**Kick-off: agricultural spraying multirotor drone**

Our customer, a large farm-machinery manufacturer, wants a spraying drone to sell through its dealers to contractors treating orchards and rice. It reviews us as a supplier every year on delivery, spares and field failures. Dealers must therefore be able to exchange worn or broken items with hand tools. Plan for 30,000 aircraft a year.

What it must do:

- Carry 40 litres (40 kg) of liquid and spray up to 12 litres a minute.
- Hover 7.5 minutes with a full load at take-off weight.
- Weigh no more than 60 kg with its battery and an empty tank, so that two people can lift it.
- Work from a 3.5 m square landing pad, rotors turning.
- Pack down by hand, without tools, into a pickup bed 1.5 m wide and 1.9 m long, under a cover 1.1 m high.
- Come down under control if one motor stops with the tank full.
- Tell the pilot in flight how much liquid is left, also while the aircraft pitches.
- Let one person change tank and battery without tools.

It must use the customer's existing battery pack: 52.2 V, 30 Ah, 12 kg, 236 x 132 x 300 mm, loaded from above, with its own guide grooves and latch.

It works outdoors in spray, dust and mud at 0 to 40 °C, and is hosed down daily: IP56. Everything wetted or splashed must stand common crop chemicals.

We have machining, sheet metal, welding, plastics, composites, painting and electronics assembly in house. Our regular suppliers cover castings, forgings, profiles, springs, gears, rubber, glass, cable sets, motors and sensors.

Please come back with a layout, the load cases behind it, and an honest list of what still needs testing.

## Design

**1. Start from the loads**

I budget 50 kg with battery, so 90 kg at take-off, or 883 N. Four load cases follow:

- Hover: 221 N per corner if there are four corners.
- Pull-up at 2 g: 442 N per corner.
- Landing at 2 g on four legs: 2 x 221 = 442 N per foot.
- Tank thrown upward in a bounce: it must stay in the frame.

The pack holds 52.2 x 30 = 1,566 Wh. For 7.5 minutes the aircraft may draw 12.5 kW, or 240 A.

**2. Eight rotors on four arms**

Rotors 1,372 mm across give 1.48 m² per corner. Ideal hover power is 221^1.5 / √(2 x 1.2 x 1.48) = 1.74 kW a corner, 7 kW in all. The 12.5 kW then allows 56 % overall.

- Four single rotors are simplest, but one stopped motor drops a corner.
- Eight such rotors in a flat ring need 1,372 / sin 22.5° + 1,372 = 4.96 m, which is off the pad.
- Coaxial pairs keep a working motor at every corner, so I take them. The lower rotor works in the upper one's wash, and that loss comes out of the 56 %.

The front pods stand 1.75 m apart, the rear ones 1.56 m, and the pairs 1.44 m fore and aft. Neighbouring tip circles clear by about 60 mm at the lower rotors, where they come closest.

**3. Direct-drive motors**

Each rotor has a 100 x 33 mm outrunner rated at 10 N m, 19 peak. The blades take 10 N m at 1,830 rpm, which is 1.92 kW. Hover gives each motor 1.56 kW on average, so about 10 x (1.56 / 1.92)^⅔ = 8.7 N m. A reducer would add gears that wear.

The bell runs on two 6805 bearings on a fixed hollow spindle. The spindle stands still so that an antenna or a spray lance can hang through the lower rotor.

A blade of about 0.2 kg, centred 0.29 m out, pulls 0.2 x 262² x 0.29 = 4 kN at 2,500 rpm. It swings on a 12 mm shoulder bolt. The shoulder tightens on metal and a disc spring alone presses the washers, so the blade stays free to fold.

**4. Arms that fold past each other**

Removable arms would mean power plugs to mate in a muddy field, so the arms hinge. Folded, front and rear arms overlap, because each is longer than the 587 mm between the hinges. The front arms therefore rise 11.8° from the frame and the rear ones fall 8.5°. Halfway between the hinges, the folded tubes clear by about 45 mm. Tilting the frame 9° brings the open pods back to nearly one height, 574 and 547 mm.

The arm tube is 50 x 1.5 mm 7075-T6. At the socket's mouth, 442 N x 0.619 m / 2,690 mm³ = 102 MPa. Carbon tubes would save about 0.8 kg in all. Aluminium takes milled windows and rivets simply, and the estimated weight leaves room for it under 60 kg, if the scales agree.

**5. A hinge without play**

A cast root swings between the frame's flanges on an 8 mm hardened bolt. At 2 g, 330 N m over 76.5 mm between flange centres puts 4.3 kN on each end. That is 86 MPa of shear in the bolt.

A plain pin lock would rattle loose as it wears. I use an over-centre handle whose link pulls through disc springs: 1.2 kN at 82 mm gives 98 N m holding the arm on its butt face. A Hall switch in the tube feels a magnet in the handle only when the arm is out and locked.

**6. Two cast ends, two hollow beams**

A one-piece casting would need a die for the whole frame. A welded frame would need straightening to keep four hinges true. Two A380 end frames and two 6063 extruded beams, 32 x 71.6 mm, are screwed with M6 and dowelled in a squaring jig. The beams also carry the trunk cables.

The landing gear is two bent 28 x 2 mm tubes with cross braces. The legs lean in toward the top, so a hard landing pulls on the braces, and most on the front one: 442 x 54 / 240 = 99 N.

**7. A tank that is weighed and still held**

A level gauge misreads when the aircraft pitches. The blown HDPE tank therefore stands on three load cells: two cones locate it and its foot rests on the third. Clamps would falsify the weight. Instead, a sprung 6 mm plunger on each beam stands free in a lug on the tank, with 1.5 mm of lift before it touches. In a bounce of 2 g net each pin takes about 430 N and bends with 430 x 6.3 / 21.2 = 128 MPa. With the tank pumped empty and then the battery out, the pilot parts two hose couplings and the tank's cable, draws both knobs and lifts the tank out.

**8. Spray from two spinning discs**

Nozzles clog and fix the droplet size to the pressure. Two toothed discs, 76 mm across, hang under the rear rotors. At 11,000 rpm the rim runs at 44 m/s. Throwing 0.1 kg/s takes 0.1 x 0.038 x 44 = 0.17 N m, against a motor rating of 0.2.

Two magnet-driven pumps share one housing under the sump, with no shaft seal to leak. Their 39 mm impellers at 9,000 rpm give about 0.6 x 1,000 x 18.4² = 2 bar against a shut valve.

**9. Power, cables and water**

The battery drops in at the rear, straight onto blades on the power board, so the 240 A path is short. Each controller has its own 6 mm² pair, carrying 42 A at rated torque. Cables cross each hinge in a free loop and enter the tube through a slit grommet. Rear arms also carry the hose, which parts from the tank at a dry-break coupling.

Controllers sit on the arms in finned, gasketed cases. Radars, cameras, flow meter, antennas and control modules are bought; the control modules come sealed.

**Making, at 30,000 a year**

- Die-cast A380: end frames, arm roots, leg brackets, motor hubs and bells, controller cases, lock handles, radar base. The walls have draft; only faces, seats, holes and threads are machined.
- Extruded 6063: beams, controller brackets, motor bases. Constant sections, sawn, milled and drilled.
- Tube: 7075 arms sawn and milled; 6061 hoops bent.
- Forged 6061: blade clamps. Cold-headed steel: pivot bolts, blade bolts, lock pins and shafts.
- Moulded: PA6-GF30 blades, brace clamps, cradles and lance shells; ASA body shells; PP-GF30 pump parts.
- Metal injection moulded 316: the small cups that take the lock handles' toes.

**Assembly and service**

1. Join beams and end frames in the jig; add cradles, battery guides, load cells and plungers.
2. Screw the landing hoops on from below, then join them with the braces.
3. Build each arm on the bench with motors and harness; hang it, then fit handle and blades.
4. Fit nose and tail electronics, then lances, controllers and pod covers.
5. Build the tank with its pumps, leak-test it and lower it in.
6. Close the shells and insert the battery.

In the field, a motor comes off whole. With the pod cover off, its plug pulled and the blades and rain disc off, a key reaches its four screws through windows in the bell.

**Check against the brief**

- 40 litres: to be tested. The tank's outline gives about 40, with little spare, so its inside volume must be worked out before the mould is cut.
- 12 litres a minute: to be tested; disc torque suffices, at 0.17 of 0.2 N m. What hoses, couplings and valves take of the pumps' 2 bar at full flow is still to be worked out.
- 7.5 minutes: missed in practice. It holds only at 90 kg with the pack run flat, and if the drive reaches 56 % with the front rotors leaning 13°, which a thrust stand must show. The parts as drawn, with their cables, may bring the empty weight to 56 kg, and then it is about 6.8 minutes. The pack sets this, so I ask the customer: may a 40 Ah one of about 16 kg be used? That gives 7.5 x 40 / 30 x (90 / 100)^1.5 = 8.5 minutes run flat, at the full 60 kg. Each motor then averages 8.7 x 100 / 90 = 9.7 N m in hover, so close to its rated 10 that its heat must be tested first.
- 60 kg: not shown yet. With today's pack I estimate 50 to 56 kg, too near the limit for a guess, so all parts and cables must be added up. A 40 Ah one could use up the last 4 kg, so the aircraft must be weighed before that pack is chosen.
- 3.5 m pad: met, 3.1 x 2.8 m.
- Pickup bed: met, about 1.35 x 1.6 x 0.9 m with the blades laid over, in 1.5 x 1.9 x 1.1.
- One motor out: to be tested. At 70 % rotor efficiency its partner needs 1.74 / 0.7 = 2.5 kW, or 10 x (2.5 / 1.92)^⅔ = 12 N m, above the lasting 10, and the controllers allow the peak of 19 for only 3 s. The partner's torque also turns the aircraft: to hold the heading, the three motors that spin against it go up by 12 / 6 = 2 N m, to 10.7, or 11.9 at 100 kg, and the other three go down by as much. So once a motor stops, the controllers must allow all seven others 12 x 100 / 90 = 13.3 N m until touchdown, besides the 3 s peaks, for a landing at up to 100 kg. The model has only the peaks so far. The 13.3 N m take 41 x 13.3 / 10 = 55 A a phase, and the plugs carry 60. The heat of motor and controller, and the rotor's speed on a nearly flat pack, are still to be tested.
- Liquid left: weighed by three cells; accuracy in flight to be tested.
- Tank and battery without tools: met by one person with the tank empty. Full, it weighs over 40 kg and takes two, so I ask the customer whether full ones must be changed too. A drain hose for its dry-break couplings must come in the box, and isn't in the model yet: joined while the battery is out, it lets the pumps empty the tank once the battery is back, before one person lifts.
- Exchange with hand tools: met for blades, controllers and upper motors. To be tested for the lower motors, whose spindles carry the antennas' leads in front and the hose and wires of the lances behind. Bonded arm tubes are exchanged as whole arms.
- Customer's pack: not shown yet. Its body of 236 x 132 x 300 mm goes in from above between guides 240 mm apart, but the model adds a contact head that reaches 100 mm further aft. This head, the grooves and the latch are assumed, and need the customer's drawing; if the real pack has no such head, the battery socket must move.
- IP56, 0 to 40 °C and chemicals: to be tested. The unsealed plugs on tank adapter, load cells, rear radar and atomizer motors must first give way to sealed ones. Solvents may craze the PC lenses and ASA shells, so a soak test must settle their material.

Other weak spots: in a hard pitch the lower blades may flap up 78 mm, with an estimated 85 mm to the rear hinges. The pods lean 3° inward on their tubes to gain that room, and a flight test must confirm it. But 7 mm is too thin against a strike that could bring the aircraft down: the flight controller must cap the pitch rate, at some cost in response, and a tilting rig must first show how far. The blades need a spin test, and the welded tank lugs a pull test.

The model below still has the 30 Ah pack. I hold its release for the customer's word on the pack, for the weight, the tank's volume, the drain hose and the sealed plugs, for the tests of a landing with one motor out, and for the pitch cap's figure.

design.py (build123d, millimetres) builds the pieces and their assembly, and ends with product, the parts list, where each made piece names the folder of its shop programs. Part 1 of 4:

FILE: design.py
"""Coaxial 40 litre spraying drone: four folding arms, eight rotors, a drop-in tank and battery."""
import functools
from collections import namedtuple
from math import asin, cos, degrees, radians, sin, tan

from build123d import *


SIDES = (1, -1)
FRONT, REAR = 0, 1
WALL = 2.5  # of moulded shells
LEAD_IN = 0.5  # at the mouths of bores

# Frame. It rises toward the tail; each end frame has its own y pointing away from the tank.
FRAME_Z, FRAME_TILT = 535, 9
WEB_AT = (-324, 263)
FRAME_H, LAND_H, WEB_END = 41, 35.5, 200
BEAM_X, BEAM_W, BEAM_H, BEAM_GAP = 178, 32, 71.6, 3
TENON_H, TENON_L = 70.9, 44  # the beams' ends are milled to enter the frames with 0.1 of play
BEAM_WALLS, BEAM_SIDE, BEAM_TOP = (2.5, 3.5), 4.2, 7  # the walls are thicker where they are tapped
BEAM_SCREWS = (-16, -34)
BEAM_DOWELS, DOWEL_D = (-8, -25), 4  # above and below; reamed through frame and beam in the squaring jig
SHELL_SCREWS = (((150, -30), (140, 40)), ((85, 10), (140, 45)))
TUB_SCREWS = ((50, 18), (104, 26))
RADAR_SCREWS = ((25, -14), (25, 14))
TIES, TIE_SPAN = (((158, 50, -10), (181, 26, 60)), ((153, 42, -17),)), 8  # bridges for cable ties in the top flanges: x, y, heading

# Arms, front and rear. A hinge has x along the arm, y to the side it folds to, and its origin on the butt face.
PIVOT_X, PIVOT, PIVOT_D = 238, (-22, 36), 8
SWEEP, DIHEDRAL, ARM_L, POD_ROLL = (27, 38), (11.8, -8.5), (724, 700), (-1, 15)
FOLD = (117, 126)  # until the arms lie along the beams, and the atomizers have passed over the skids
TUBE_D, TUBE_WALL, TUBE_SEAT, TUBE_TIP, SLIP = 50, 1.5, 35, 36, 0.2
SOCKET_D, SOCKET_L, RIVET_AT = 57, 105, 70
KNUCKLE_H, KNUCKLE_L, ROOT_FLANGE, ROOT_LIP = 34, 33, 6, -55
PLATE_T, PLATE_PEG, PLATE_HEADING, PEG_D = 1.45, 15, -35, 4  # knuckle and plates enter the fork with 0.1 of play
# The lock is a toggle. The handle's toe turns in a cup on the root, and passes centre by squeezing the link's disc springs 0.3 further.
# Shut, the link pulls 1.2 kN, which is 98 N m about the pivot
LOCK, LOCK_D, PIN_D, LINK_L, LINK_TIP, LINK_ROD = (-20, -46), 12, 8, 48, 10, 80
SHAFT_R, PIN_R = LOCK_D / 2 - 0.08, PIN_D / 2 - 0.08  # with room for what hardening moves
TOE_R, TOE_W, TOE_THROW, HANDLE_L, HANDLE_BACK, HANDLE_FLOOR, HANDLE_SLANT = 5, 9, 14, 78, -10.8, -4.5, 10
TOE = Vector(LOCK[0] + LINK_L, LOCK[1]) - Vector(TOE_THROW, 0).rotate(Axis.Z, HANDLE_SLANT)
SEAT_T, SEAT_SCREW = 5, 14
STACK_D, STACK_L, STACK_WASHER, STACK_TRAVEL = 12, 8, 1, (-0.4, 0.8)  # 8.8 long when free, 7.2 solid
HANDLE_OPEN, LINK_OPEN = 60, 40
HANDLE_MAGNET, DETECTOR_AT, DETECTOR_FACE = 60, 88, 19.5  # a Hall switch in the tube feels the handle's magnet only when the arm is out and locked
DETECTOR_TURN, DETECTOR_FOOT = 30, 2.5  # round the tube from the rivet, to face the magnet

# Pods: x outward, z along the motors, origin on the tube's axis. Tube, bracket and controllers have the same origin, and x along the tube.
POD_CANT, POD_MOUTH = 3, 33  # each pod leans inward on its tube, so that the lower blades pass under the hinge when they flap up
BASE_L, BASE_W, BASE_H, BASE_DECK, BASE_PIN, PASSAGE_D, TUBE_PASSAGE = 32, 32, 40, 7, 18, 22, 25
BASE_CORE = 46  # the motor base's bore as extruded
COVER_SCREW = (-26, 36.5)
POD_ROWS = ((-60, 0, 62), (-50, 5, 69.5), (-30, 11, 77), (30, 11, 77), (50, 5, 69.5), (60, 0, 62))  # z, centre, radius
BRACKET_X, BRACKET_W, BRACKET_H = (-185, -40), 30, 29
ESC_X, ESC_T, ESC_H, ESC_SCREWS = (-174, -47), 28, 25, [(x, side * 21) for x in (-170, -51) for side in SIDES]
LENS_X, LENS_SEAT, FINS_X = -158, 16, range(-97, -66, 5)
ESC_WALL, ESC_BOARD_Z, ESC_ROOF, ESC_HOLES = 2, 7, 12.4, [(x, side * 18) for x in (-159, -62) for side in SIDES]
WINDOW_X, WINDOW_H, PHASE_Z = (-150, -91), 15, 15
ESC_FOOT, ESC_GASKET, GASKET_W, PHASE_PORT, PHASE_PLUG = 1, 1.5, 4, (10.2, 6.3), (-50, -35)  # the case's feet set the squeeze of its gasket
PHASE_X, PHASE_PINS, PHASE_HOLE = -60.9, (-5.8, 0, 5.8), 2.3
GROMMET_AT, GROMMET_L, GROMMET_BORE = 44, 12, (14.6, 17.8)

# Motors
STATOR_R, STATOR_Z, STATOR_SEAT, SLOTS, POLES = 50, (55, 88), 34, 36, 42
BELL_R, RING_R, BELL_TOP, BOSS_R = 56.5, 54, 100, 22
HUB_FLOOR, MOTOR_SCREW, SPINDLE_R, SPINDLE_TOP, SPINDLE_THREAD = 45, 18.7, 12.5, 113, 20
BEARING_R, BEARING_W, BEARINGS_Z = 18.5, 7, (75, 101)  # 6805 ball bearings, sealed, with C3 play
BEARING_SEAT, SPINDLE_SEAT = BEARING_R - 0.015, SPINDLE_R - 0.005  # the outer rings stay tight in a hot bell; the inner ones slide off once the circlip is out
DISC_R, DISC_T, DISC_LIFT, DISC_SKIRT, DISC_SCREW, LEAD_OUT = 67, 1.5, 4, 5, (24, 41), (4, 43, 36)
NECK_DRAIN = 6  # two slots in the bell's neck let water off the outer bearing
BELL_WINDOW, BELL_WINDOWS, DISC_VANES = (22.6, 43, 7), (50, 90, 130), (28, 70, 110, 152)  # radii and half width; headings in each half
BLADE_PIVOT, BLADE_SEAT, BLADE_ROOT, WASHER_T, CLAMP_T, BOLT_D = 42, 109, 10, 1, 5, 12
BOLT_PILOT, BLADE_SPRING, SPRING_FITTED = 3, (12.2, 25, 0.7, 1.6), 1.15  # 515 N on the washers: a blade folds with 2 N m
BLADE_Z = BLADE_SEAT + WASHER_T + BLADE_ROOT / 2
CLAMP_Z = BLADE_SEAT + 2 * WASHER_T + BLADE_ROOT
BLADE_FOLD, CONING = 110, 2
# From the pivot: place, chord, angle, thickness.
BLADE_ROWS = ((20, 28, 0, 9), (60, 44, 10, 6.8), (110, 74, 19, 6), (170, 90, 19, 5.7), (250, 87, 15, 5.2), (350, 75, 11, 4.5),
              (450, 62, 9, 3.8), (540, 49, 7.5, 3.1), (600, 38, 7, 2.6), (644, 18, 6.5, 1.8))
ROTOR_HEADINGS = (73, 158, 222, 29, 31, 45, 190, 177)

# Lances, in the pod's coordinates.
LANCE_TOP, LANCE_KNEE, ATOMIZER_X, ATOMIZER_Z, VALVE_X, VALVE_TOP = -144, -218, -75, (-341, -289), -36.5, -318
WHEEL_R = 38
VALVE_FLAT = 7  # flats on the valve's neck aim its spout
LANCE_SCREWS = ((-21, -162), (21, -162), (-57, -244), (-105.5, -320), (-21, -335))

# Landing gear: the hoop's corners as (y, z), leaning in toward the top.
LEG_D, LEG_WALL, LEG_BEND, SKID_X, LEG_LEAN = 28, 2, 63, 224, 7.2
HOOP = ((-330, 435), (-390, 118), (-352, 14), (-234, 14), (-128, 130), (128, 130), (242, 14), (361, 14), (386, 119), (283, 543))
LEG_SEAT, LEG_BOLT, LEG_SOCKET, FOOT_SCREW = 8, 35, 52, (27, 11)
LEG_BORE, LEG_SLIT = LEG_D + 0.2, 16  # the sockets are bored, and slit so that the cross bolt draws them tight
BRACE_D, BRACE_WALL, BRACE_Z, BRACE_END, CLAMP_H = 18, 1.5, 201, 16, 12.5
CLAMP_SCREWS = ((23, 20), (19, -20), (38, 0))

# Cradles, battery and its guides.
CRADLE_AT, CRADLE_W, CRADLE_SCREW = (308, 200), 11, 18
CRADLE_WALL, CRADLE_LIP = 2.5, ((4, 1), (12.5, -3), (22, 3))  # past the tube's axis, and off its skin: the lips spread 2.6 each and hold 50 N
BATTERY_Y, BATTERY_Z, BATTERY_W, BATTERY_L = 158, (367, 667), 118, 66
GUIDE_X, GUIDE_Z, GUIDE_SCREW = 120, 560, (26, 14)
GUIDE_SEAT = 4
RAIL_X, GUIDE_TOP, GUIDE_FLARE = 42, 34, (18, 8)  # flared guides and grooves catch a pack that is 8 off
CATCH, LATCH_TRAVEL, LATCH_SPRING = (17, 27.5), 7, (88, 110, 250)  # the pack's latch stands 4.5 deep in a guide's window
CONTACT_BLADES, CONTACT_FLOAT = ((22, 11), (4, 1.4)), 1.6  # place and half width, for power and for the CAN bus; the rails touch before the slots do
SOCKET_Y, SOCKET_SCREW, SOCKET_BODY = 50, (24, 14), (34, 13)  # battery socket
SOCKET_PINS = [(17 + 5.8 * a, 5.8 * b) for a in (0, -1, 1, -2, 2) for b in (0, -1, 1)]  # of each pole
SOCKET_SIGNALS = ((2, 11), (-2, 11))

# Nose and tail, in their end frame's coordinates. A facet is a point on it, and the heading and rise of its normal.
NOSE_DECK = (((0, -48, 72), 90, 87), ((0, -48, 41), -90, 2), ((196, 0, 41), 0, 3), ((196, 0, 50), 0, 42), ((194, 52, 41), 11, 3),
             ((194, 52, 48), 11, 42), ((177, 140, 41), 80, 3), ((177, 140, 46), 80, 70))
NOSE_HUMP = (((0, -48, 102), 90, 88), ((0, -46, 41), -90, 2), ((40, -48, 102), 0, 47), ((56, 176, 41), 35, 3), ((56, 176, 50), 35, 40),
             ((0, 194, 41), 90, 3), ((0, 194, 56), 90, 43))
COVER_BAND = (((194, 52, 41), 11, -3), ((177, 140, 41), 80, -3), ((177, 136.5, -26), 80, -35), ((190, 52, -26), 11, -40), ((0, 0, -41), 90, -90))
COVER_BEAK = (((56, 176, 41), 35, -3), ((0, 194, 41), 90, -3), ((0, 192, 12), 90, -20), ((54, 174, 5), 35, -18), ((0, 0, -41), 90, -90), ((0, 120, 0), -90, 0))
CHIN = (((138, 0, -41), 0, -5), ((0, 140, -41), 90, -14), ((0, 4, -41), -90, -3), ((138, 46, -41), -28, -5), ((0, 0, -78), 90, -90))
TAIL_TOP = (((0, 0, 62), 90, 90), ((0, -25, 41), -90, 12), ((194, 0, 41), 0, 8), ((194, 30, 41), 29, 8), ((0, 138, 41), 90, 8), ((0, 137, 52), 90, 70))
TAIL_TUB = (((194, 30, 41), 29, -3), ((0, 138, 41), 90, -3), ((0, -10, 41), -90, -3), ((0, 0, -43.5), 90, -90))
COVER_BACK, TUB_FRONT, COVER_BOLT, SEAM_Z = 88, 76, (150, 108), FRAME_H - 0.6
LAMP_AT, LAMP_PITCH, STEREO_AT, EYE_D, VENT_AT = (158, 143, 8), 35, (51, 185, 27), 12, (64, 68, 78)
CAMERA_AT, CAMERA_SCREW = (0, 172, -79), (14, 152)
RADAR_Y, RADAR_D, RADAR_SEAM, RADOME_H, DISH_Z = 131, 76, 90, 86, 83
DISH_Y = RADAR_Y - (DISH_Z - FRAME_H) * tan(radians(FRAME_TILT))
RTK_AT, REAR_RADAR_Y, SADDLE_Z = (157, 12, 74), 95, 47
TRAY_AT, TRAY_LUG, HUB_BOARD, HUB_SCREW = (0, 88, -34), (121, 31), (110, 33), (104, 27)
MODULES_X, MODULE_Y, MODULE_Z, MODULE_LUG = (-76, 0, 76), 90, -68, (26, 28)
POWER_AT, POWER_BOARD, POWER_T, POWER_SCREW = (0, 77, -32), (106, 46), 3, (52, 40)

# Tank, from the middle of its sump's floor.
TANK_AT, TANK_WALL, TANK_BACK, TANK_BLEND = (0, -84, 225), 2.5, 119, 5
CELL_Y, CELL_SCREWS, CELL_H = 50, (30, 41), 13.6  # load cells
CONE_Y, CONE_TOP, CONE_R, CONE_SLOPE, SEAT_FLOOR, SEAT_H = 4, 18.6, 4, 18, 2.2, 7.7  # the side cells' cones locate the tank
# A sprung plunger on each beam, abreast of the tank's weight, stands free in a lug on the tank: it holds the tank down, and the cells still weigh it.
PLUNGER_Y, PLUNGER_Z, PLUNGER_D, PLUNGER_TRAVEL, TANK_FLOAT = -90, 12.5, 6, 10, 1.5
PLUNGER_BARREL, PLUNGER_STEM, PLUNGER_FOOT, PLUNGER_SCREW = (-6, 14), 4, 5, 16  # the barrel's ends, outward from the beam's middle
WAIST_X, LUG_L, LUG_DEPTH, LUG_WALL, LUG_BAR, LUG_EYE, LUG_LEAD = 158, 80, 11.5, 3.5, 5, 10, 1
TANK_LAND = 0.2  # raised flats for what is welded on
TANK_LEDGE = ((0, -TANK_AT[1], FRAME_Z - TANK_AT[2] + (BEAM_H / 2 + CONE_TOP + SEAT_FLOOR) / cos(radians(FRAME_TILT))), 90, FRAME_TILT - 90)
TANK_TOP = (((0, -171, 0), -90, 0), ((195, -144, 0), -48, 0), ((195, 0, 0), 0, 0), ((195, 145, 0), 45, 0), ((0, 169, 0), 90, 0), ((0, -171, 425), -90, 72),
            ((0, 0, 483), 90, 90), ((195, -144, 404), -9, 42), ((0, 169, 447), 90, 55), TANK_LEDGE, ((0, 0, 330), 90, -90),
            ((195, 0, 424), 0, 42))  # the shoulders run level aft of the filler, so that the mould opens
TANK_WAIST = (((WAIST_X, 0, 0), 0, 0), ((0, -166, 0), -90, 0), ((WAIST_X, -134, 0), -45, 0), ((0, 164, 0), 90, 0), ((0, 0, 400), 90, 90), ((0, 164, 226), 90, -83),
              ((0, 0, 199), 90, -90))
TANK_SUMP = (((148, 0, 200), 0, -5), ((0, -158, 200), -90, -4), ((148, -120, 200), -45, -6), ((0, TANK_BACK, 0), 90, 0), ((146, -40, 200), 10, -1),
             ((0, -150, 92), -90, -49), ((136, 0, 62), 0, -42), ((0, 0, 0), 90, -90), ((0, 0, 250), 90, 90))
TANK_FOOT = (((30, 0, 0), 0, 0), ((0, -188, 0), -90, 0), ((0, -188, 247), -90, 30), ((0, -150, 0), 90, 0), ((0, 0, 231), 90, -90))
FILLER_X, FILLER_D, FILLER_TOP, CAP_D, CAP_H = 129, 108, 517, 124, 24
CAP_LEAD, CAP_THREAD, CAP_SEAT = 12, 9, 2.8  # two-start quarter-turn thread, its depth below the mouth, and the gasket as squeezed
BOSS_H, PUMP_Y, PUMP_Z, DECK_SCREW, DECK_T = 12, 62, -30, (32, 20), 4
SPIGOT_D, SPIGOT_L, SPIGOT_CORD = 28, 13, 3  # the pumps plug onto the tank's spigot over an O-ring that is squeezed 20 % across
HOSE_D, PORT_THREAD, PORT_FACE, COUPLING_AT, COUPLING_TILT = 8, 10, 32, (91, 194), 18
COVER_RIBS = range(38, 167, 16)
COVER_BOSSES, METER_AT, ADAPTER_AT = ((95, 70), (95, 150)), 105, 160
CHAMBER_AT, PUMP_FACE, PUMP_SCREW, THRUST_AT, MAGNET_FLAT = 55, 64, 22, 6.3, 4.2
PUMP_BUSH, PUMP_BUSH_Z = (4.05, 6, 9), (-5, -4, 20)  # the impeller's carbon bush: bore, sleeve and flange; thrust face, back of the flange and end
FRONT_CELL, CELL_LEAD, BUSH_D = -52, CELL_Y + 72, 14

ARMS = ((FRONT, 1), (FRONT, -1), (REAR, 1), (REAR, -1))
ARM_NAMES = ("front right", "front left", "rear left", "rear right")
Bore = namedtuple("Bore", "at along d depth tap pitch ream", defaults=(False, None, False))
COARSE = {2: 0.4, 3: 0.5, 4: 0.7, 5: 0.8, 6: 1, 8: 1.25}


# ---- Sketches and features ----

def poly(points, r=0):
    """A flat outline. A corner is rounded by r, or by a third number of its own."""
    return Face(rounded_path(points, r, closed=True))


def rounded_path(points, r, closed=False):
    corners, stops = [Vector(p[0], p[1]) for p in points], []
    for k, here in enumerate(corners):
        radius = points[k][2] if len(points[k]) > 2 else r
        if not radius or not closed and k in (0, len(corners) - 1):
            stops.append((here, None, here))
            continue
        back, on = (corners[k - 1] - here).normalized(), (corners[(k + 1) % len(corners)] - here).normalized()
        half = radians(back.get_angle(on)) / 2
        stops.append((here + back * radius / tan(half), here + (back + on).normalized() * radius * (1 / sin(half) - 1), here + on * radius / tan(half)))
    edges = []
    for k, stop in enumerate(stops):
        if stop[1] is not None:
            edges.append(Edge.make_three_point_arc(*stop))
        following = stops[(k + 1) % len(stops)][0]
        if (closed or k < len(stops) - 1) and (following - stop[2]).length > 1e-6:
            edges.append(Edge.make_line(stop[2], following))
    return Wire(edges)


def rect(x0, x1, y0, y1, r=0):
    return poly([(x0, y0), (x1, y0), (x1, y1), (x0, y1)], r)


def oblong(half_x, half_y, r=0, x=0, y=0):
    return rect(x - half_x, x + half_x, y - half_y, y + half_y, r)


def disc(d, x=0, y=0):
    return Face(Wire.make_circle(d / 2, Plane((x, y, 0))))


def both(half):
    """An outline from its +x half."""
    return [*half, *((-p[0], *p[1:]) for p in reversed(half))]


def pairs(points):
    return [(side * x, y) for x, y in points for side in SIDES]


def four(x, y):
    return pairs([(x, y), (x, -y)])


def polar(r, angle):
    return r * cos(radians(angle)), r * sin(radians(angle))


def prism(face, z0, z1, draft=0, on=Plane.XY):
    """The sketch drawn at z0 and extruded to z1, narrowing by the draft."""
    solid = Solid.extrude(face.moved(Pos(0, 0, z0)), (0, 0, z1 - z0))
    if draft:
        walls = [f for f in solid.faces() if abs(f.normal_at().Z) < 0.5]
        solid = solid.draft(walls, Plane((0, 0, z0), z_dir=(0, 0, z1 - z0)), draft)
    return solid.moved(on.location)


def pad(faces, z0, z1, draft=0, on=Plane.XY, mode=Mode.ADD):
    add([prism(face, z0, z1, draft, on) for face in (faces if isinstance(faces, list) else [faces])], mode=mode)


def pocket(faces, z0, z1, draft=0, on=Plane.XY):
    pad(faces, z0, z1, draft, on, Mode.SUBTRACT)


def ridge(face, z, low, high, draft, on=Plane.XY):
    """Extruded both ways from a parting at z."""
    return prism(face, z, high, draft, on) + prism(face, z, low, draft, on)


def spun(profile, on=Plane.XY):
    """The (radius, z) profile revolved."""
    return Solid.revolve(poly(profile).moved(Plane.XZ.location), 360, Axis.Z).moved(on.location)


def turned(profile, on=Plane.XY, mode=Mode.ADD):
    add(spun(profile, on), mode=mode)


def ring(bore, outside, z0, z1):
    return [(bore / 2, z0), (outside / 2, z0), (outside / 2, z1), (bore / 2, z1)]


def drill(bores):
    add([Solid.make_cylinder(b.d / 2, b.depth + 1, Plane(Vector(b.at) - Vector(b.along), z_dir=b.along)) for b in bores], mode=Mode.SUBTRACT)


def lead_in(d, mouth, inward, on=Plane.XY):
    """Chamfers the mouth of a bore."""
    pocket(disc(d + 2 * LEAD_IN), mouth, mouth + inward, 45, on)


def bosses(points, z0, z1, d=6.4, pilot=2.3, on=Plane.XY):
    """Moulded bosses from z0 to z1, with pilot holes for tapping screws."""
    way = 1 if z1 > z0 else -1
    pad([disc(d, *p) for p in points], z1, z0, -0.6, on)
    pocket([disc(pilot, *p) for p in points], z1, z1 - way * min(9, abs(z1 - z0) - 0.3), 0.6, on)


def wells(points, seat, far, hole, within=None, on=Plane.XY, thick=WALL):
    """Sunk screw seats: each stands on the face at seat and opens toward far."""
    way = 1 if far > seat else -1
    for p in points:
        post = prism(disc(2 * hole + 3.8, *p), seat, far, -1, on)
        add(post & within if within else post)
    pocket([disc(2 * hole, *p) for p in points], seat + way * thick, far + way, -1, on)
    pocket([disc(hole, *p) for p in points], seat - way, seat + way * (thick + 1), 0, on)


def normal(heading, rise):
    return Vector(*polar(cos(radians(rise)), heading), sin(radians(rise)))


def faceted(facets, r, inset=0):
    """A block trimmed to the facets and their mirror images, edges blended to r, and thinned by inset all round."""
    block = Solid.make_box(1400, 1400, 1400, Plane((-700, -700, -700)))
    for point, heading, rise in facets:
        n = normal(heading, rise)
        for side in SIDES if abs(n.X) > 1e-6 else (1,):
            out = Vector(side * n.X, n.Y, n.Z)
            block = block.split(Plane(Vector(side * point[0], *point[1:]) - out * r, z_dir=out), Keep.BOTTOM)
    return block.offset_3d([], r - inset)


def on_facet(facet, near, side=1):
    """The facet's plane at the point nearest to near: z outward, x level."""
    n = normal(*facet[1:])
    p = Vector(near) - n * (Vector(near) - Vector(facet[0])).dot(n)
    p, n = Vector(side * p.X, p.Y, p.Z), Vector(side * n.X, n.Y, n.Z)
    return Plane(p, Vector(0, 0, 1).cross(n), n)


ALONG_Y = Plane((0, 0, 0), (1, 0, 0), (0, 1, 0))  # sketch x, -z; extruded along y
DOWN, UP = (0, 0, -1), (0, 0, 1)
FLIP = Rot(180, 0, 0)


# ---- The skeleton ----

def spot(place, *xyz):
    return (place * Pos(*xyz)).position


def way(place, *xyz):
    return (spot(place, *xyz) - place.position).normalized()


def facing(point, z_dir):
    return Plane(point, z_dir=z_dir).location


FRAME = Pos(0, 0, FRAME_Z) * Rot(FRAME_TILT, 0, 0)
ENDS = NOSE, TAIL = FRAME * Pos(0, WEB_AT[FRONT], 0) * Rot(0, 0, 180), FRAME * Pos(0, WEB_AT[REAR], 0)
TANK = Pos(*TANK_AT)


def hinge_in_frame(end, side):
    c, s = polar(1, SWEEP[end])
    return Plane((side * PIVOT_X, 0, 0), (side * c, s, 0), (0, 0, -side)).location * Pos(-PIVOT[0], -PIVOT[1], 0)


def tube_in_hinge(end, side):
    return Rot(0, side * DIHEDRAL[end], 0) * Rot(90 + side * (90 - POD_ROLL[end]), 0, 0)


HINGES = [ENDS[end] * hinge_in_frame(end, side) for end, side in ARMS]
TIPS = [hinge * tube_in_hinge(end, side) * Pos(ARM_L[end], 0, 0) for hinge, (end, side) in zip(HINGES, ARMS)]
TUBE_IN_POD = Rot(0, POD_CANT, 0)
PODS = [tip * TUBE_IN_POD.inverse() for tip in TIPS]
MOTORS = [pod * turn for pod in PODS for turn in (Pos(), FLIP)]
SPINS = (1, -1, -1, 1, 1, -1, -1, 1)  # anticlockwise from above is 1
ROTORS = [m * Rot(0, 0, way(m, 1, 0, 0).get_signed_angle(Vector(*polar(1, h)), way(m, *UP))) for m, h in zip(MOTORS, ROTOR_HEADINGS)]


def hoop_plane(side):
    """A hoop has x aft and y up its leaning plane."""
    return Plane((side * SKID_X, 0, LEG_D / 2), (0, 1, 0), (cos(radians(LEG_LEAN)), 0, side * sin(radians(LEG_LEAN))))


HOOP_FLAT = [Vector(y, (z - LEG_D / 2) / cos(radians(LEG_LEAN))) for y, z in HOOP]
LEG_LINES = [(top, (knee - top).normalized()) for top, knee in (HOOP_FLAT[:2], HOOP_FLAT[:-3:-1])]


def leg_top(end, side):
    """Where a leg's axis meets the underside of its end frame: z down the leg, x across the hoop."""
    plane = hoop_plane(side if end == REAR else -side)
    top, down = spot(plane.location, *LEG_LINES[end][0]), way(plane.location, *LEG_LINES[end][1])
    up = way(FRAME, *UP)
    return Plane(top + down * ((spot(FRAME, 0, 0, -FRAME_H) - top).dot(up) / down.dot(up)), plane.z_dir, down).location


def leg_seat(end, side):
    """The same point in the end frame, z down."""
    return Pos((ENDS[end].inverse() * leg_top(end, side)).position) * FLIP


def brace_joint(end, side):
    """Where a brace meets a leg: x inward along the brace, y up."""
    top, down = leg_top(end, side).position, way(leg_top(end, side), *UP)
    at = top + down * ((BRACE_Z - top.Z) / down.Z)
    inward = Vector(-at.X, 0, 0).normalized()
    return Plane(at, inward, inward.cross(-down)).location


def cradle_y(end):
    return WEB_AT[end] + (1 - 2 * end) * CRADLE_AT[end]


def guide_place(side):
    return Plane((side * GUIDE_X, BATTERY_Y, GUIDE_Z), (0, side, 0), (side, 0, 0)).location


# ---- Frame and landing gear ----

LANDS = ((150, 272, -2), (212, 272, 34))  # milled between the flanges for the beam and the knuckle: x from, x to, floor
FORK_FLAT = (83.5, 75.3)  # the forks' corners are flattened for the vises


@functools.cache
def end_frame_casting(end):
    """An I-beam whose flanges run out into the two hinge forks; it parts on its web."""
    fork = [(*tuple(spot(hinge_in_frame(end, 1), u, s, 0))[:2], r) for u, s, r in ((0.5, 25, 0), (0.5, -59.5, 5), (-31, -59.5, 9))]
    plan = [(135, -25, 8), (150, -44, 5), (WEB_END, -44, 8), (PIVOT_X + 15.5, -10, 10), (PIVOT_X + 16, 0, 0), *fork, (115, 45, 8), (95, 25, 8)]
    with BuildPart() as frame:
        pad(poly(both(plan)), -FRAME_H - 3, FRAME_H + 3)
        add(ridge(oblong(300, FRAME_H + 1.1), 0, -100, FORK_FLAT[end], 0.55, ALONG_Y), mode=Mode.INTERSECT)
        bays = [oblong(38, 36.5, 4)] + [oblong(37, 36.5, 4, side * 79) for side in SIDES] + [oblong(90, LAND_H - 0.9, 4, side * 210) for side in SIDES]
        for face in SIDES:
            pocket(bays, face * 1.5, face * 100, -0.8, ALONG_Y)
        pocket([oblong(50, LAND_H - 0.9, 0, side * (WEB_END + 50)) for side in SIDES], -1.5, 1.5, 0, ALONG_Y)
        pocket([oblong(14, 29, 5, side * BEAM_X) for side in SIDES], -2, 2, 0, ALONG_Y)  # cable ways from the beams
    return frame.part


def tie_place(tie, side):
    x, y, heading = tie
    return Pos(side * x, y) * Rot(0, 0, side * heading)


def end_frame_bores(end):
    """The holes that are cut from above, and those from below."""
    hinged = lambda point: [tuple(spot(hinge_in_frame(end, side), *point, 0))[:2] for side in SIDES]
    beam = pairs([(BEAM_X, y) for y in BEAM_SCREWS])
    feet = [tuple(spot(leg_seat(end, side), *p, 0))[:2] for side in SIDES for p in four(*FOOT_SCREW)]
    on_top = pairs(RADAR_SCREWS if end == FRONT else [SOCKET_SCREW])
    cell = [(0, FRONT_CELL + y) for y in CELL_SCREWS] if end == FRONT else []
    above = [Bore((*p, FRAME_H), DOWN, d, 2 * FRAME_H, ream=True) for point, d in ((PIVOT, PIVOT_D), (LOCK, LOCK_D)) for p in hinged(point)]
    above += [Bore((*p, FRAME_H), DOWN, 6.6, 7) for p in beam]
    above += [Bore((*p, FRAME_H), DOWN, DOWEL_D, 7, ream=True) for p in pairs([(BEAM_X, BEAM_DOWELS[0])])]
    above += [Bore((*p, FRAME_H), DOWN, 4, 7, True) for p in pairs(SHELL_SCREWS[end]) + on_top]
    above += [Bore((*p, FRAME_H), DOWN, BUSH_D, 7) for p in pairs([RTK_AT[:2]]) if end == REAR]
    above += [Bore(spot(tie_place(tie, side), 0, k * TIE_SPAN, FRAME_H), DOWN, 5, 7) for tie in TIES[end] for side in SIDES for k in SIDES]
    below = [Bore((*p, -FRAME_H), UP, 6.6, 7) for p in beam]
    below += [Bore((*p, -FRAME_H), UP, 4, 7, True) for p in feet + pairs(TUB_SCREWS) + cell]
    below += [Bore((*p, -FRAME_H), UP, DOWEL_D, 7, ream=True) for p in pairs([(BEAM_X, BEAM_DOWELS[1])])]
    return above, below


def make_end_frame(end):
    with BuildPart() as frame:
        add(end_frame_casting(end))
        pad(oblong(300, 150), -FRAME_H, FRAME_H, mode=Mode.INTERSECT)
        for side in SIDES:
            for x0, x1, floor in LANDS:
                pocket(oblong((x1 - x0) / 2, LAND_H, 10.5, side * (x0 + x1) / 2), floor, -60, 0, ALONG_Y)
            pocket(rect(0, 20, -70, 40), -50, 50, 0, Plane(hinge_in_frame(end, side)))  # butt face
        for bores in end_frame_bores(end):
            drill(bores)
    return frame.part


def make_front_frame():
    return make_end_frame(FRONT)


def make_rear_frame():
    return make_end_frame(REAR)


def beam_section():
    x, z = BEAM_W / 2 - BEAM_WALLS[0], BEAM_H / 2 - BEAM_WALLS[1]
    quarter = [(BEAM_W / 2 - BEAM_SIDE, 21.5), (x, 24), (x, z), (7, z), (4.5, BEAM_H / 2 - BEAM_TOP)]
    return oblong(BEAM_W / 2, BEAM_H / 2, 5) - poly(both([(a, -b) for a, b in reversed(quarter)] + quarter), 2)


def beam_ends(y):
    """Where that y of each end frame lies along a beam."""
    return WEB_AT[FRONT] - y, WEB_AT[REAR] + y


DOWEL_BORES = [Bore((0, at, face * TENON_H / 2), (0, 0, -face), DOWEL_D, BEAM_TOP + 1, ream=True) for y, face in zip(BEAM_DOWELS, SIDES) for at in beam_ends(y)]


def beam_bores(side):
    bores = [Bore((0, at, face * TENON_H / 2), (0, 0, -face), 6, BEAM_TOP + 1, True) for y in BEAM_SCREWS for at in beam_ends(y) for face in SIDES]
    bores += [Bore((0, CELL_Y + y, BEAM_H / 2), DOWN, 4, BEAM_TOP + 1, True) for y in CELL_SCREWS]
    bores += [Bore((0, CELL_LEAD, BEAM_H / 2), DOWN, BUSH_D, BEAM_TOP + 1)]  # for the load cell's lead
    bores += [Bore((0, PLUNGER_Y + k * PLUNGER_SCREW, BEAM_H / 2), DOWN, 4, BEAM_TOP + 1, True) for k in SIDES]
    bores += [Bore((side * BEAM_W / 2, cradle_y(end) + k * CRADLE_SCREW, 0), (-side, 0, 0), 4, BEAM_SIDE + 1, True) for end in (FRONT, REAR) for k in SIDES]
    for p in four(*GUIDE_SCREW):
        at = spot(FRAME.inverse() * guide_place(side), *p, 0)
        bores.append(Bore((-side * BEAM_W / 2, at.Y, at.Z), (side, 0, 0), 4, BEAM_SIDE + 1, True))
    return bores


def make_side_beam(side):
    ends, h = beam_ends(-BEAM_GAP), TENON_H / 2
    tenon = ((-1, h - 2), (1, h), (TENON_L, h), (TENON_L, h + 2), (-1, h + 2))
    with BuildPart() as beam:
        pad(beam_section(), *ends, 0, ALONG_Y)
        pocket([poly([(end + inward * y, face * z) for y, z in tenon]) for end, inward in zip(ends, SIDES) for face in SIDES], -BEAM_W, BEAM_W, 0, Plane.YZ)
        drill(beam_bores(side) + DOWEL_BORES)
    return beam.part


def bracket_seat(end, side):
    return Plane(leg_top(end, side).inverse() * ENDS[end] * leg_seat(end, side))


def leg_bracket_casting(end, side):
    seat = bracket_seat(end, side)
    with BuildPart() as bracket:
        add(prism(oblong(37, 23, 6), -20, 25, 1.5) & prism(oblong(80, 80), 0, 5, 0, seat))
        add(prism(disc(36), LEG_SOCKET, -20, -0.7) & prism(oblong(80, 80), 0, 90, 0, seat))
        pocket(disc(LEG_BORE - 1.5), LEG_SEAT, LEG_SOCKET + 1, -0.55)
        pocket(rect(10, 25, -1.2, 1.2), LEG_SLIT, LEG_SOCKET + 1, -1)
        pocket(disc(LEG_D - 4), LEG_SEAT, -20, 1.5)
    return bracket.part


def leg_bracket_bores(end, side):
    seat = bracket_seat(end, side)
    return [Bore(spot(seat.location, *p, 0), seat.z_dir, 4.5, 5.5) for p in four(*FOOT_SCREW)] + [Bore((0, 18.5, LEG_BOLT), (0, -1, 0), 4.2, 37)]


def make_leg_bracket(end, side):
    with BuildPart() as bracket:
        add(leg_bracket_casting(end, side))
        pocket(disc(LEG_BORE), LEG_SEAT, LEG_SOCKET)
        lead_in(LEG_BORE, LEG_SOCKET, -1)
        drill(leg_bracket_bores(end, side))
    return bracket.part


def leg_in_hoop(end):
    return hoop_plane(1).location.inverse() * leg_top(end, 1 if end == REAR else -1)


def hoop_corners():
    return [spot(leg_in_hoop(FRONT), 0, 0, LEG_SEAT), *HOOP_FLAT[1:-1], spot(leg_in_hoop(REAR), 0, 0, LEG_SEAT)]


def hoop_bores():
    return [Bore(spot(leg_in_hoop(end), 0, LEG_D / 2, LEG_BOLT), way(leg_in_hoop(end), 0, -1, 0), 4.2, LEG_D + 1) for end in (FRONT, REAR)]


def make_landing_hoop():
    corners = hoop_corners()
    with BuildPart() as hoop:
        with BuildSketch(Plane(corners[0], (0, 0, 1), corners[1] - corners[0])):
            Circle(LEG_D / 2)
            Circle(LEG_D / 2 - LEG_WALL, mode=Mode.SUBTRACT)
        sweep(path=rounded_path([(p.X, p.Y) for p in corners], LEG_BEND))
        drill(hoop_bores())
    return hoop.part


BRACE_SPAN = abs(brace_joint(FRONT, 1).position.X)
BRACE_BORES = [Bore((side * (BRACE_SPAN - CLAMP_SCREWS[2][0]), 0, BRACE_D / 2), DOWN, 3.4, BRACE_D + 1) for side in SIDES]


def make_cross_brace():
    with BuildPart() as brace:
        turned(ring(BRACE_D - 2 * BRACE_WALL, BRACE_D, BRACE_END - BRACE_SPAN, BRACE_SPAN - BRACE_END), Plane.YZ)
        drill(BRACE_BORES)
    return brace.part


CLAMP_LEG = Plane((0, 0, 0), (0, 0, 1), (*polar(1, 83), 0))


def make_brace_clamp(hand):
    """Half of a split tee. The halves stand 0.6 apart, so that their screws squeeze the leg."""
    with BuildPart() as clamp:
        turned([(0, -31), (17, -30), (17, 30), (0, 31)], CLAMP_LEG)
        turned([(0, 0), (12, 0), (12, 45), (0, 46)], Plane.YZ)
        pad(poly([(4, -28), (23, -28), (42, -10), (42, 10), (28, 26), (10, 27)], 3), 0, hand * 4, 2)
        pad([disc(8, *p) for p in CLAMP_SCREWS], hand * CLAMP_H, 0, -1)
        pocket(disc(LEG_D + 0.04), -40, 40, 0, CLAMP_LEG)
        pocket(disc(BRACE_D + 0.04), 0, 50, 0, Plane.YZ)
        pocket([disc(3.4, *p) for p in CLAMP_SCREWS], hand * CLAMP_H, 0, -0.6)
        pocket(oblong(60, 60), hand * 0.3, -hand * 30)
    return clamp.part


CRADLE_BORES = [Bore((4, 0, side * CRADLE_SCREW), (-1, 0, 0), 4.5, 5) for side in SIDES]


def cradle_jaw(end):
    """Where the folded arm's axis crosses its cradle, and half the height that the slanting tube takes up there."""
    c, s = polar(1, 90 + SWEEP[end] - FOLD[end])
    r, slant = TUBE_D / 2, radians(abs(DIHEDRAL[end]))
    x = PIVOT_X + (PIVOT[1] - r + (CRADLE_AT[end] - CRADLE_W) * s) / c - BEAM_X - BEAM_W / 2
    y = ((CRADLE_AT[end] + (PIVOT[1] - r) * s) / c + PIVOT[0]) * tan(slant) + 0.5  # it passes the lips that much higher
    return x + r, y, r / cos(slant) + CRADLE_W * tan(slant)


def arm_cradle_moulding(end):
    """A clip on a ribbed strut. The folded arm snaps between its lips and stops against its back."""
    axis, y, half = cradle_jaw(end)
    r = TUBE_D / 2
    x = axis - r

    def jaw(wall, lip):
        upper = [(x - wall, half + CRADLE_LIP[0][1] + wall, r + wall), *((axis + past, half + off + wall, 4 * (past < CRADLE_LIP[-1][0])) for past, off in lip)]
        return poly([(a, y + b, corner) for a, b, corner in reversed(upper)] + [(a, y - b, corner) for a, b, corner in upper])

    mouth = (*CRADLE_LIP, (30, CRADLE_LIP[-1][1]))
    strut = poly([(1.4, -24), (x + 12, y - 26), (x + 12, y + 14), (1.4, 24)])
    with BuildPart() as cradle:
        add(ridge((jaw(CRADLE_WALL, CRADLE_LIP) + strut - jaw(0, mouth)).face(), 0, -CRADLE_W, CRADLE_W, 0.6))
        add(ridge(rect(0, 4, -28, 29), 0, -24, 24, 0.55))
        for face in SIDES:
            pocket((Face(strut.outer_wire().offset_2d(-2.8)) - jaw(3.6, mouth)).face(), face * 1.5, face * 12, -1)
    return cradle.part


def make_arm_cradle(end):
    with BuildPart() as cradle:
        add(arm_cradle_moulding(end))
        drill(CRADLE_BORES)
    return cradle.part


GUIDE_STAND = BEAM_X - BEAM_W / 2 - GUIDE_X
GUIDE_FOOT = BATTERY_Z[0] - GUIDE_Z


def guide_mouth(wall=0):
    """The room inside the guide's flared top."""
    long, wide = GUIDE_FLARE
    return prism(poly([(GUIDE_TOP - long, wall - wide), (GUIDE_TOP + 2 * long, wall + 2 * wide), (GUIDE_TOP + 2 * long, wall - wide)]), -52, 52, 0, Plane.YZ)


def make_battery_guide():
    """x fore and aft, y up, z outward: the battery slides down the rails onto the ledge, and its latch springs into the window."""
    top = GUIDE_TOP + GUIDE_FLARE[0]
    with BuildPart() as guide:
        pad(rect(-50, 50, GUIDE_FOOT - 5, top, 4), 0, 12, 1)
        add(guide_mouth(), mode=Mode.SUBTRACT)
        pocket([rect(x - 22, x + 22, y, y + long, 1) for x in (-23.5, 23.5) for y, long in ((-192, 54), (-135.5, 54), (-79, 54), (-22.5, 36.5))], 3, 13, -1)
        pocket([oblong(15.5, 5.5, 1, side * 30, sum(CATCH) / 2) for side in SIDES], 3, 13, -1)
        add([prism(rect(x - 22, x + 22, CATCH[1] + 3.5, top - 3, 1), 3, 13, -1) - guide_mouth(3.2) for x in (-23.5, 23.5)], mode=Mode.SUBTRACT)
        pocket(rect(-11, 11, *CATCH), 0, 13, -1)
        pad([oblong(GUIDE_SCREW[0], 1.5, 0, 0, side * GUIDE_SCREW[1]) for side in SIDES], 2, GUIDE_STAND - 2, 0.6)
        pad([oblong(1.5, GUIDE_SCREW[1], 0, side * GUIDE_SCREW[0]) for side in SIDES], 2, GUIDE_STAND - 2, 0.6)
        wells(four(*GUIDE_SCREW), GUIDE_STAND, 0.5, 4.5, thick=GUIDE_SEAT)
        ramped = prism(poly([(GUIDE_FOOT - 2, 0), (GUIDE_TOP - 2, 0), (GUIDE_TOP - 3, -1.5), (GUIDE_TOP - 22, -11), (GUIDE_FOOT - 2, -11)]), -50, 50, 0, Plane.YZ)
        add([prism(rect(side * RAIL_X - 1.6, side * RAIL_X + 1.6, GUIDE_FOOT - 1, GUIDE_TOP), 0, -10, 1) & ramped for side in SIDES])
        pad(rect(-44.5, 44.5, GUIDE_FOOT - 4, GUIDE_FOOT), 0, -22, 0.55)
    return guide.part


# ---- Arm roots and locks ----

def root_axis(end, side):
    return Plane(Rot(0, side * DIHEDRAL[end], 0) * Plane.YZ.location)


def root_core(end, side):
    return spun([(0, -8), (23.4, -8), (23.9, TUBE_SEAT), (24.3, TUBE_SEAT), (25, SOCKET_L), (0, SOCKET_L)], root_axis(end, side))


def cable_way():
    return prism(rect(-60, -1.3, -28, 28, 2), -30.5, 60, -0.6, ALONG_Y)


def link_notch():
    """Room for the springs when the link swings out; its slanted end is the link's stop."""
    return prism(poly([(-45, -29), (-31.4, -29), (-22.5, -35), (-45, -35)]), -9, 9) & prism(oblong(50, 7), -29, -35, -2, ALONG_Y)


def arm_root_casting(end, side):
    """Socket, butt flange with the lock's slotted lip, and two decks that reach into the fork. It parts on y = 0."""
    flange = [(30, 36, 3), (25, FRAME_H - 0.5, 3), (0, FRAME_H, 0), (-35, FRAME_H - 0.7, 6), (ROOT_LIP, 20, 5)]
    deck = [(2, -34), (2, 29), (-13, 47, 9), (-KNUCKLE_L, 47, 10), (-KNUCKLE_L - 0.6, 0), (-KNUCKLE_L, -34)]
    with BuildPart() as root:
        add(prism(poly(flange + [(y, -z, r) for y, z, r in reversed(flange)]), -2, 8, 0, Plane.YZ)
            & ridge(rect(-0.7, ROOT_FLANGE + 0.45, -50, 50), 0, -60, 60, 0.55, ALONG_Y))
        add((prism(poly(deck), -40, 40) & ridge(oblong(50, KNUCKLE_H + 0.7), 0, -60, 60, 0.6, ALONG_Y)) - cable_way())
        add(spun([(0, -10), (SOCKET_D / 2, -10), (SOCKET_D / 2, SOCKET_L - 1), (SOCKET_D / 2 - 1, SOCKET_L), (0, SOCKET_L)], root_axis(end, side))
            & prism(oblong(90, 90), 2, 150, 0, Plane.YZ))
        slope = tan(radians(side * DIHEDRAL[end]))
        add(ridge(poly([(3, -39), (75, 75 * slope - 27), (75, 75 * slope + 27), (3, 39)]), 0, -2.5, 2.5, 3, ALONG_Y))  # gussets
        add(root_core(end, side), mode=Mode.SUBTRACT)
        pocket(oblong(20, 2.3), LOCK[1] + 3, -60, -2, ALONG_Y)  # slot for the link
        add(link_notch(), mode=Mode.SUBTRACT)
    return root.part


def arm_root_bores(end, side):
    tube = tube_in_hinge(end, side)
    return [Bore(spot(tube, RIVET_AT, face * SOCKET_D / 2, 0), way(tube, 0, -face, 0), 4.1, 6) for face in SIDES]


PEG_AT = Vector(PIVOT) + Vector(polar(PLATE_PEG, PLATE_HEADING))
PEG_BORES = [Bore((PEG_AT.X, PEG_AT.Y, face * KNUCKLE_H), (0, 0, -face), PEG_D, 7) for face in SIDES]
LIP = Plane((ROOT_FLANGE + 0.45 + TOE.Y * tan(radians(0.55)), TOE.Y, 0), normal(-90.55, 0), normal(-0.55, 0))  # the flange's drafted face under the toe
SEAT_BORES = [Bore(spot(LIP.location, 0, face * SEAT_SCREW, 0), -LIP.z_dir, 3, ROOT_FLANGE + 1, True) for face in SIDES]


def make_arm_root(end, side):
    with BuildPart() as root:
        add(arm_root_casting(end, side))
        for face in SIDES:
            pocket(rect(-50, 0, -70, 70), face * KNUCKLE_H, face * 50)
        pocket(disc(TUBE_D + SLIP), TUBE_SEAT, SOCKET_L + 1, 0, root_axis(end, side))
        lead_in(TUBE_D + SLIP, SOCKET_L, -1, root_axis(end, side))
        pocket(disc(PIVOT_D + 0.02, *PIVOT), -40, 40)
        drill(arm_root_bores(end, side) + PEG_BORES + SEAT_BORES)
    return root.part


def make_friction_plate():
    """Its peg keeps it on the knuckle, and its bevelled edge leads into the fork."""
    with BuildPart() as plate:
        pad(poly([(-10.5, -10, 9), (8, -10, 9), (21, -5, 2), (21, 5, 2), (8, 10, 9), (-10.5, 10, 9)]), 0, PLATE_T, 30)
        pad(disc(PEG_D + 0.08, PLATE_PEG), 0, -3, 0.55)
        pocket(disc(PEG_D - 2.2, PLATE_PEG), -3, PLATE_T, -1)
        pocket(disc(PIVOT_D + 0.4), 0, PLATE_T)
    return plate.part

def make_lock_seat():
    """x across the cup, away from the arm's axis; the link swings in through the slot."""
    toe = LIP.to_local_coords(TOE)
    with BuildPart() as seat:
        pad(rect(-11, TOE.Y - ROOT_LIP, -18, 18, 1.5), 0, SEAT_T, 0.6)
        pocket(rect(-5.5, 10, -2.5, 2.5, 1), 0, SEAT_T, -0.6)
        add(prism(disc(2 * TOE_R + 0.1, toe.X, -toe.Z - 0.05), -20, 20, 0, ALONG_Y) & prism(oblong(20, TOE_W + 0.8), 0, SEAT_T, -2), mode=Mode.SUBTRACT)
        pocket([disc(3.4, 0, face * SEAT_SCREW) for face in SIDES], 0, SEAT_T, -0.6)
    return seat.part


KEY_SIZE, KEY_DEPTH = 5, 3


def bolt_profile(head, high, d, shank, thread_d, length):
    r = d / 2 - 0.02
    return [(0, high), (head / 2 - 0.7, high), (head / 2, high - 0.7), (head / 2, 0), (r, 0), (r, 0.3 - shank), (r - 0.3, -shank), (thread_d / 2, -shank),
            (thread_d / 2, -length), (0, -length)]


def make_shoulder_bolt(profile):
    with BuildPart() as bolt:
        turned(profile)
        with BuildSketch(Plane.XY.offset(profile[0][1])):
            RegularPolygon(KEY_SIZE / 2, 6, major_radius=False)
        extrude(amount=-KEY_DEPTH, mode=Mode.SUBTRACT)
    return bolt.part


PIVOT_BOLT = bolt_profile(14, 5, PIVOT_D, 2 * FRAME_H - 0.4, 5, 91)  # the shank stops short, so that the nut draws the fork onto the plates
LOCK_SHAFT = [(0, FRAME_H + 2), (7, FRAME_H + 2), (7.5, FRAME_H + 1.5), (7.5, FRAME_H), (SHAFT_R, FRAME_H),
              (SHAFT_R, -FRAME_H - 3.5), (LOCK_D / 2 - 0.5, -FRAME_H - 4), (0, -FRAME_H - 4)]
CLIP_D, CLIP_GROOVE = 10, (-FRAME_H - 1.7, -FRAME_H - 0.45)  # for a DIN 6799 10 clip
LOCK_PIN = [(0, TOE_W), (3.5, TOE_W), (PIN_R, TOE_W - 0.5), (PIN_R, 0.5 - TOE_W), (3.5, -TOE_W), (0, -TOE_W)]
SHAFT_BORE = Bore((LOCK_D / 2, 0, 0), (-1, 0, 0), 4.2, LOCK_D + 1)  # the link slides in it
PIN_BORE = Bore((PIN_D / 2, 0, 0), (-1, 0, 0), 4, PIN_D + 1, True)


def make_lock_shaft():
    with BuildPart() as shaft:
        turned(LOCK_SHAFT)
        turned(ring(CLIP_D, LOCK_D, *CLIP_GROOVE), mode=Mode.SUBTRACT)
        drill([SHAFT_BORE])
    return shaft.part


def make_lock_pin():
    with BuildPart() as pin:
        turned(LOCK_PIN)
        drill([PIN_BORE])
    return pin.part


HANDLE_BORE = Bore((0, 0, 12.5), DOWN, PIN_D, 25, ream=True)


def link_slot():
    """The link's tip meets the step in its floor, so the handle can't lie against the arm unless its toe is in the cup."""
    step = -LINK_TIP * sin(radians(HANDLE_SLANT)) - 2
    return prism(rect(-30, 15, -2.2, 2.2), -8, 15, -1, ALONG_Y) - prism(rect(6.5, 20, -5, 5), step, -9, -2, ALONG_Y)


def lock_handle_casting():
    """A channel lever whose two cheeks end in the toe."""
    plan = [(-22, TOE_W), (16, TOE_W), (36, 18), (HANDLE_L + 5, 18)]
    channel = [(13, 5.5), (17, 5.5), (37, 14), (HANDLE_L - 4, 14)]
    with BuildPart() as handle:
        pad([disc(2 * TOE_R, -TOE_THROW), disc(2 * PIN_D)], -20, 20)
        pad(poly([(0, 0), (0, PIN_D - 1), (-TOE_THROW, TOE_R), (-TOE_THROW, -TOE_R), (-9, -TOE_R, 2), (-5, HANDLE_BACK, 2), (12, HANDLE_BACK), (26, -7), (HANDLE_L - 1, -7, 3),
                  (HANDLE_L, 0)]), -20, 20)
        add(ridge(poly(plan + [(x, -z) for x, z in reversed(plan)]), 0, -15, 15, 1, ALONG_Y), mode=Mode.INTERSECT)
        add(link_slot(), mode=Mode.SUBTRACT)
        pocket(rect(-30, -4, -2.2, 2.2), -8, -12, -1.5, ALONG_Y)
        pocket(poly([(x, -z) for x, z in channel] + channel[::-1], 3), HANDLE_FLOOR, 1, -3, ALONG_Y)
        pad(disc(17, HANDLE_MAGNET), HANDLE_FLOOR, HANDLE_FLOOR + 2, 5, ALONG_Y)
        pocket(disc(12.2, HANDLE_MAGNET), HANDLE_FLOOR, 0, -5, ALONG_Y)
    return handle.part


def make_lock_handle():
    with BuildPart() as handle:
        add(lock_handle_casting())
        drill([HANDLE_BORE])
    return handle.part


SLEEVE_X = (42, HANDLE_L - 3)


def sleeve_section():
    return rect(-9, 4.6, -20.5, 20.5, 2) - rect(-7.02, 0.02, -18.02, 18.02)


def make_handle_sleeve():
    with BuildPart() as sleeve:
        pad(sleeve_section(), *SLEEVE_X, 0, Plane.YZ)
    return sleeve.part


# ---- Arm tubes and pods ----

def arm_tube_bores(end):
    r = TUBE_D / 2
    return [Bore((x, side * r, 0), (0, -side, 0), 4.1, 3) for x in (RIVET_AT - ARM_L[end], -BASE_PIN, BASE_PIN) for side in SIDES]


def make_arm_tube(end):
    with BuildPart() as tube:
        turned(ring(TUBE_D - 2 * TUBE_WALL, TUBE_D, TUBE_SEAT - ARM_L[end], TUBE_TIP), Plane.YZ)
        pocket(rect(*WINDOW_X, -WINDOW_H, WINDOW_H, 5), -30, 30, 0, ALONG_Y)
        pocket(disc(TUBE_PASSAGE), 0, -30)
        drill(arm_tube_bores(end))
    return tube.part


def bracket_section(bore=TUBE_D + SLIP):
    """The vented corner voids stay a wall's width clear of the windows, and drain at their ends."""
    floor = WINDOW_H + 2
    voids = [poly([(a * 21.5, b * floor), (a * 27, b * floor), (a * 27, b * 27), (a * 9, b * 27), (a * 17.5, b * 21.5, 10)], 1) for a, b in four(1, 1)]
    return oblong(BRACKET_W, BRACKET_H, 3) - disc(bore) - voids


BRACKET_VENTS = [(x, side * 19) for x in (-112, -100, -88, -76) for side in SIDES]
BRACKET_BORES = [Bore((x, side * BRACKET_W, z), (0, -side, 0), 3, 4, True) for side in SIDES for x, z in ESC_SCREWS]


def make_controller_bracket():
    with BuildPart() as bracket:
        pad(bracket_section(), *BRACKET_X, 0, Plane.YZ)
        pocket(rect(*WINDOW_X, -WINDOW_H, WINDOW_H, 5), -40, 40, 0, ALONG_Y)
        pocket([oblong(2.5, 5, 2.5, *p) for p in BRACKET_VENTS], BRACKET_H, BRACKET_H - 2.5)
        lead_in(TUBE_D + SLIP, BRACKET_X[0], 1, Plane.YZ)
        lead_in(TUBE_D + SLIP, BRACKET_X[1], -1, Plane.YZ)
        drill(BRACKET_BORES)
    return bracket.part


def base_section():
    under = BASE_H - BASE_DECK
    quarter = [(BASE_W, 6, 1), (27.5, 9, 2), (25, 16, 4), (25, under, 1), (BASE_W, under, 0.5), (BASE_W, BASE_H, 0.5)]
    half = [(y, -z, r) for y, z, r in reversed(quarter)] + quarter
    voids = [poly([(a * 21.5, b * 19.5), (a * 21.5, b * under), (a * 3, b * under), (a * 3, b * 28.5), (a * 13, b * 26.5, 20)], 1) for a, b in four(1, 1)]
    return poly(both(half)) - disc(BASE_CORE) - voids


BASE_DECK_BORES = [Bore((*p, face * BASE_H), (0, 0, -face), 4, BASE_DECK + 1, True) for face in SIDES for p in four(MOTOR_SCREW, MOTOR_SCREW)]
BASE_SIDE_BORES = [Bore(spot(TUBE_IN_POD, x, side * BASE_W, 0), (0, -side, 0), 4, 8, True) for side in SIDES for x in (-BASE_PIN, BASE_PIN)]
BASE_COVER_BORES = [Bore((COVER_SCREW[0], side * BASE_W, face * COVER_SCREW[1]), (0, -side, 0), 3, 7, True) for side in SIDES for face in SIDES]
BASE_MOUTH = BASE_L * tan(radians(POD_CANT))


def make_motor_base():
    """It is bored at a slant to its decks, which sets the pod's cant."""
    with BuildPart() as base:
        pad(base_section(), -BASE_L, BASE_L, 0, Plane.YZ)
        pocket(disc(TUBE_D + SLIP), -TUBE_TIP, TUBE_TIP, 0, Plane(TUBE_IN_POD * Plane.YZ.location))
        pocket(disc(PASSAGE_D), -BASE_H, BASE_H)
        lead_in(TUBE_D + SLIP, -BASE_L, 1, Plane.YZ.shift_origin((0, 0, BASE_MOUTH)))
        drill([bore._replace(d=2.5, depth=8.6) for bore in BASE_COVER_BORES])
        drill(BASE_DECK_BORES + BASE_SIDE_BORES + BASE_COVER_BORES)
    return base.part


def make_tube_plug():
    r = TUBE_D / 2 - TUBE_WALL
    with BuildPart() as plug:
        turned([(0, 2), (TUBE_D / 2 - 0.3, 2), (TUBE_D / 2, 0), (r - 0.05, 0), (r - 0.15, -7), (r - 0.6, -8), (r - 1.8, -8), (r - 2, 0), (0, 0)])
    return plug.part


def pod_skin(inset=0):
    rows = [(max(min(z, 60 - inset), inset - 60), x, r - inset * (0.5 if abs(z) == 60 else 1.1)) for z, x, r in POD_ROWS]
    return Solid.make_loft([Wire.make_circle(r, Plane((x, 0, z), (0, -1, 0), UP)) for z, x, r in rows], ruled=True)


def pod_ends(inset=0):
    return prism(oblong(120, 59.9 - inset), 0, 90, 0.6, ALONG_Y)


def make_pod_cover():
    """Half of the bulb between the motors; the other half is the same piece turned over."""
    with BuildPart() as cover:
        add(pod_skin() & pod_ends())
        add(pod_skin(WALL), mode=Mode.SUBTRACT)
        pocket(disc(2 * BELL_R + 4), -70, 70)
        pocket(rect(-90, ESC_X[1] + 4, -POD_MOUTH, POD_MOUTH, 3), -1, 90, -0.6, ALONG_Y)
        wells([(COVER_SCREW[0], face * COVER_SCREW[1]) for face in SIDES], BASE_W, 80, 3.4, pod_skin(WALL / 2), ALONG_Y)
    return cover.part


def controller_plan(inset):
    """The case seen from outside, with its corners let in for the screws."""
    corners = [oblong(7 + inset, 7 + inset, 3 + inset, x + (3.4 if x > LENS_X else -3.4), y * (1 + 3.4 / abs(y))) for x, y in ESC_SCREWS]
    return (rect(ESC_X[0] + inset, ESC_X[1] - inset, inset - ESC_H, ESC_H - inset) - corners).face()


def phase_port():
    return prism(oblong(*PHASE_PORT, 3, 0, PHASE_Z), ESC_X[1] - 2.6, ESC_X[1] + 40, -1, Plane.YZ)


def controller_casting():
    x0, x1 = ESC_X
    with BuildPart() as case:
        pad(rect(x0, x1, -ESC_H, ESC_H, 4), 0, 3, 1)
        pad(controller_plan(0), 0, ESC_T, 1)
        pocket(rect(x0 - 1, LENS_X + 13, -30, 30), LENS_SEAT, ESC_T, -2)
        pocket([oblong(1.1, 30, 0, x) for x in FINS_X], ESC_ROOF + 2.6, ESC_T, -2)
        room = prism(controller_plan(ESC_WALL), 0, ESC_T - ESC_WALL, 1)
        for start, end, high in ((x0, x1, ESC_ROOF), (LENS_X + 15, FINS_X[0] - 3.2, ESC_T), (FINS_X[-1] + 3.2, x1, ESC_T)):  # over transistors, capacitors and plug
            add(room & prism(rect(start, end, -30, 30), 0, high, 1), mode=Mode.SUBTRACT)
        for x, y in ESC_HOLES:
            pad(oblong(2.8, 4.2, 2, x, y * 1.08), ESC_BOARD_Z + 1.6, ESC_ROOF + 1 if x < LENS_X else ESC_T - 1, -1)
        pocket(disc(8, LENS_X), ESC_ROOF, LENS_SEAT, -3)  # the arm light shines through
        pad([disc(6.4, *p) for p in ESC_SCREWS], 0, -ESC_FOOT, 5)
        pocket([disc(3.4, *p) for p in ESC_SCREWS], -ESC_FOOT, 3, -2)
        add(phase_port(), mode=Mode.SUBTRACT)
    return case.part


CASE_BORES = [Bore((*p, ESC_BOARD_Z + 1.6), UP, 2, 4) for p in ESC_HOLES]


def make_controller_case():
    with BuildPart() as case:
        add(controller_casting())
        drill(CASE_BORES + [bore._replace(d=1.6, depth=5.2) for bore in CASE_BORES])
    return case.part


def make_controller_gasket():
    """Closed-cell foam between the case's rim and the bracket."""
    with BuildPart() as gasket:
        pad(controller_plan(0), 0, ESC_GASKET)
        pocket(controller_plan(GASKET_W), 0, ESC_GASKET)
    return gasket.part
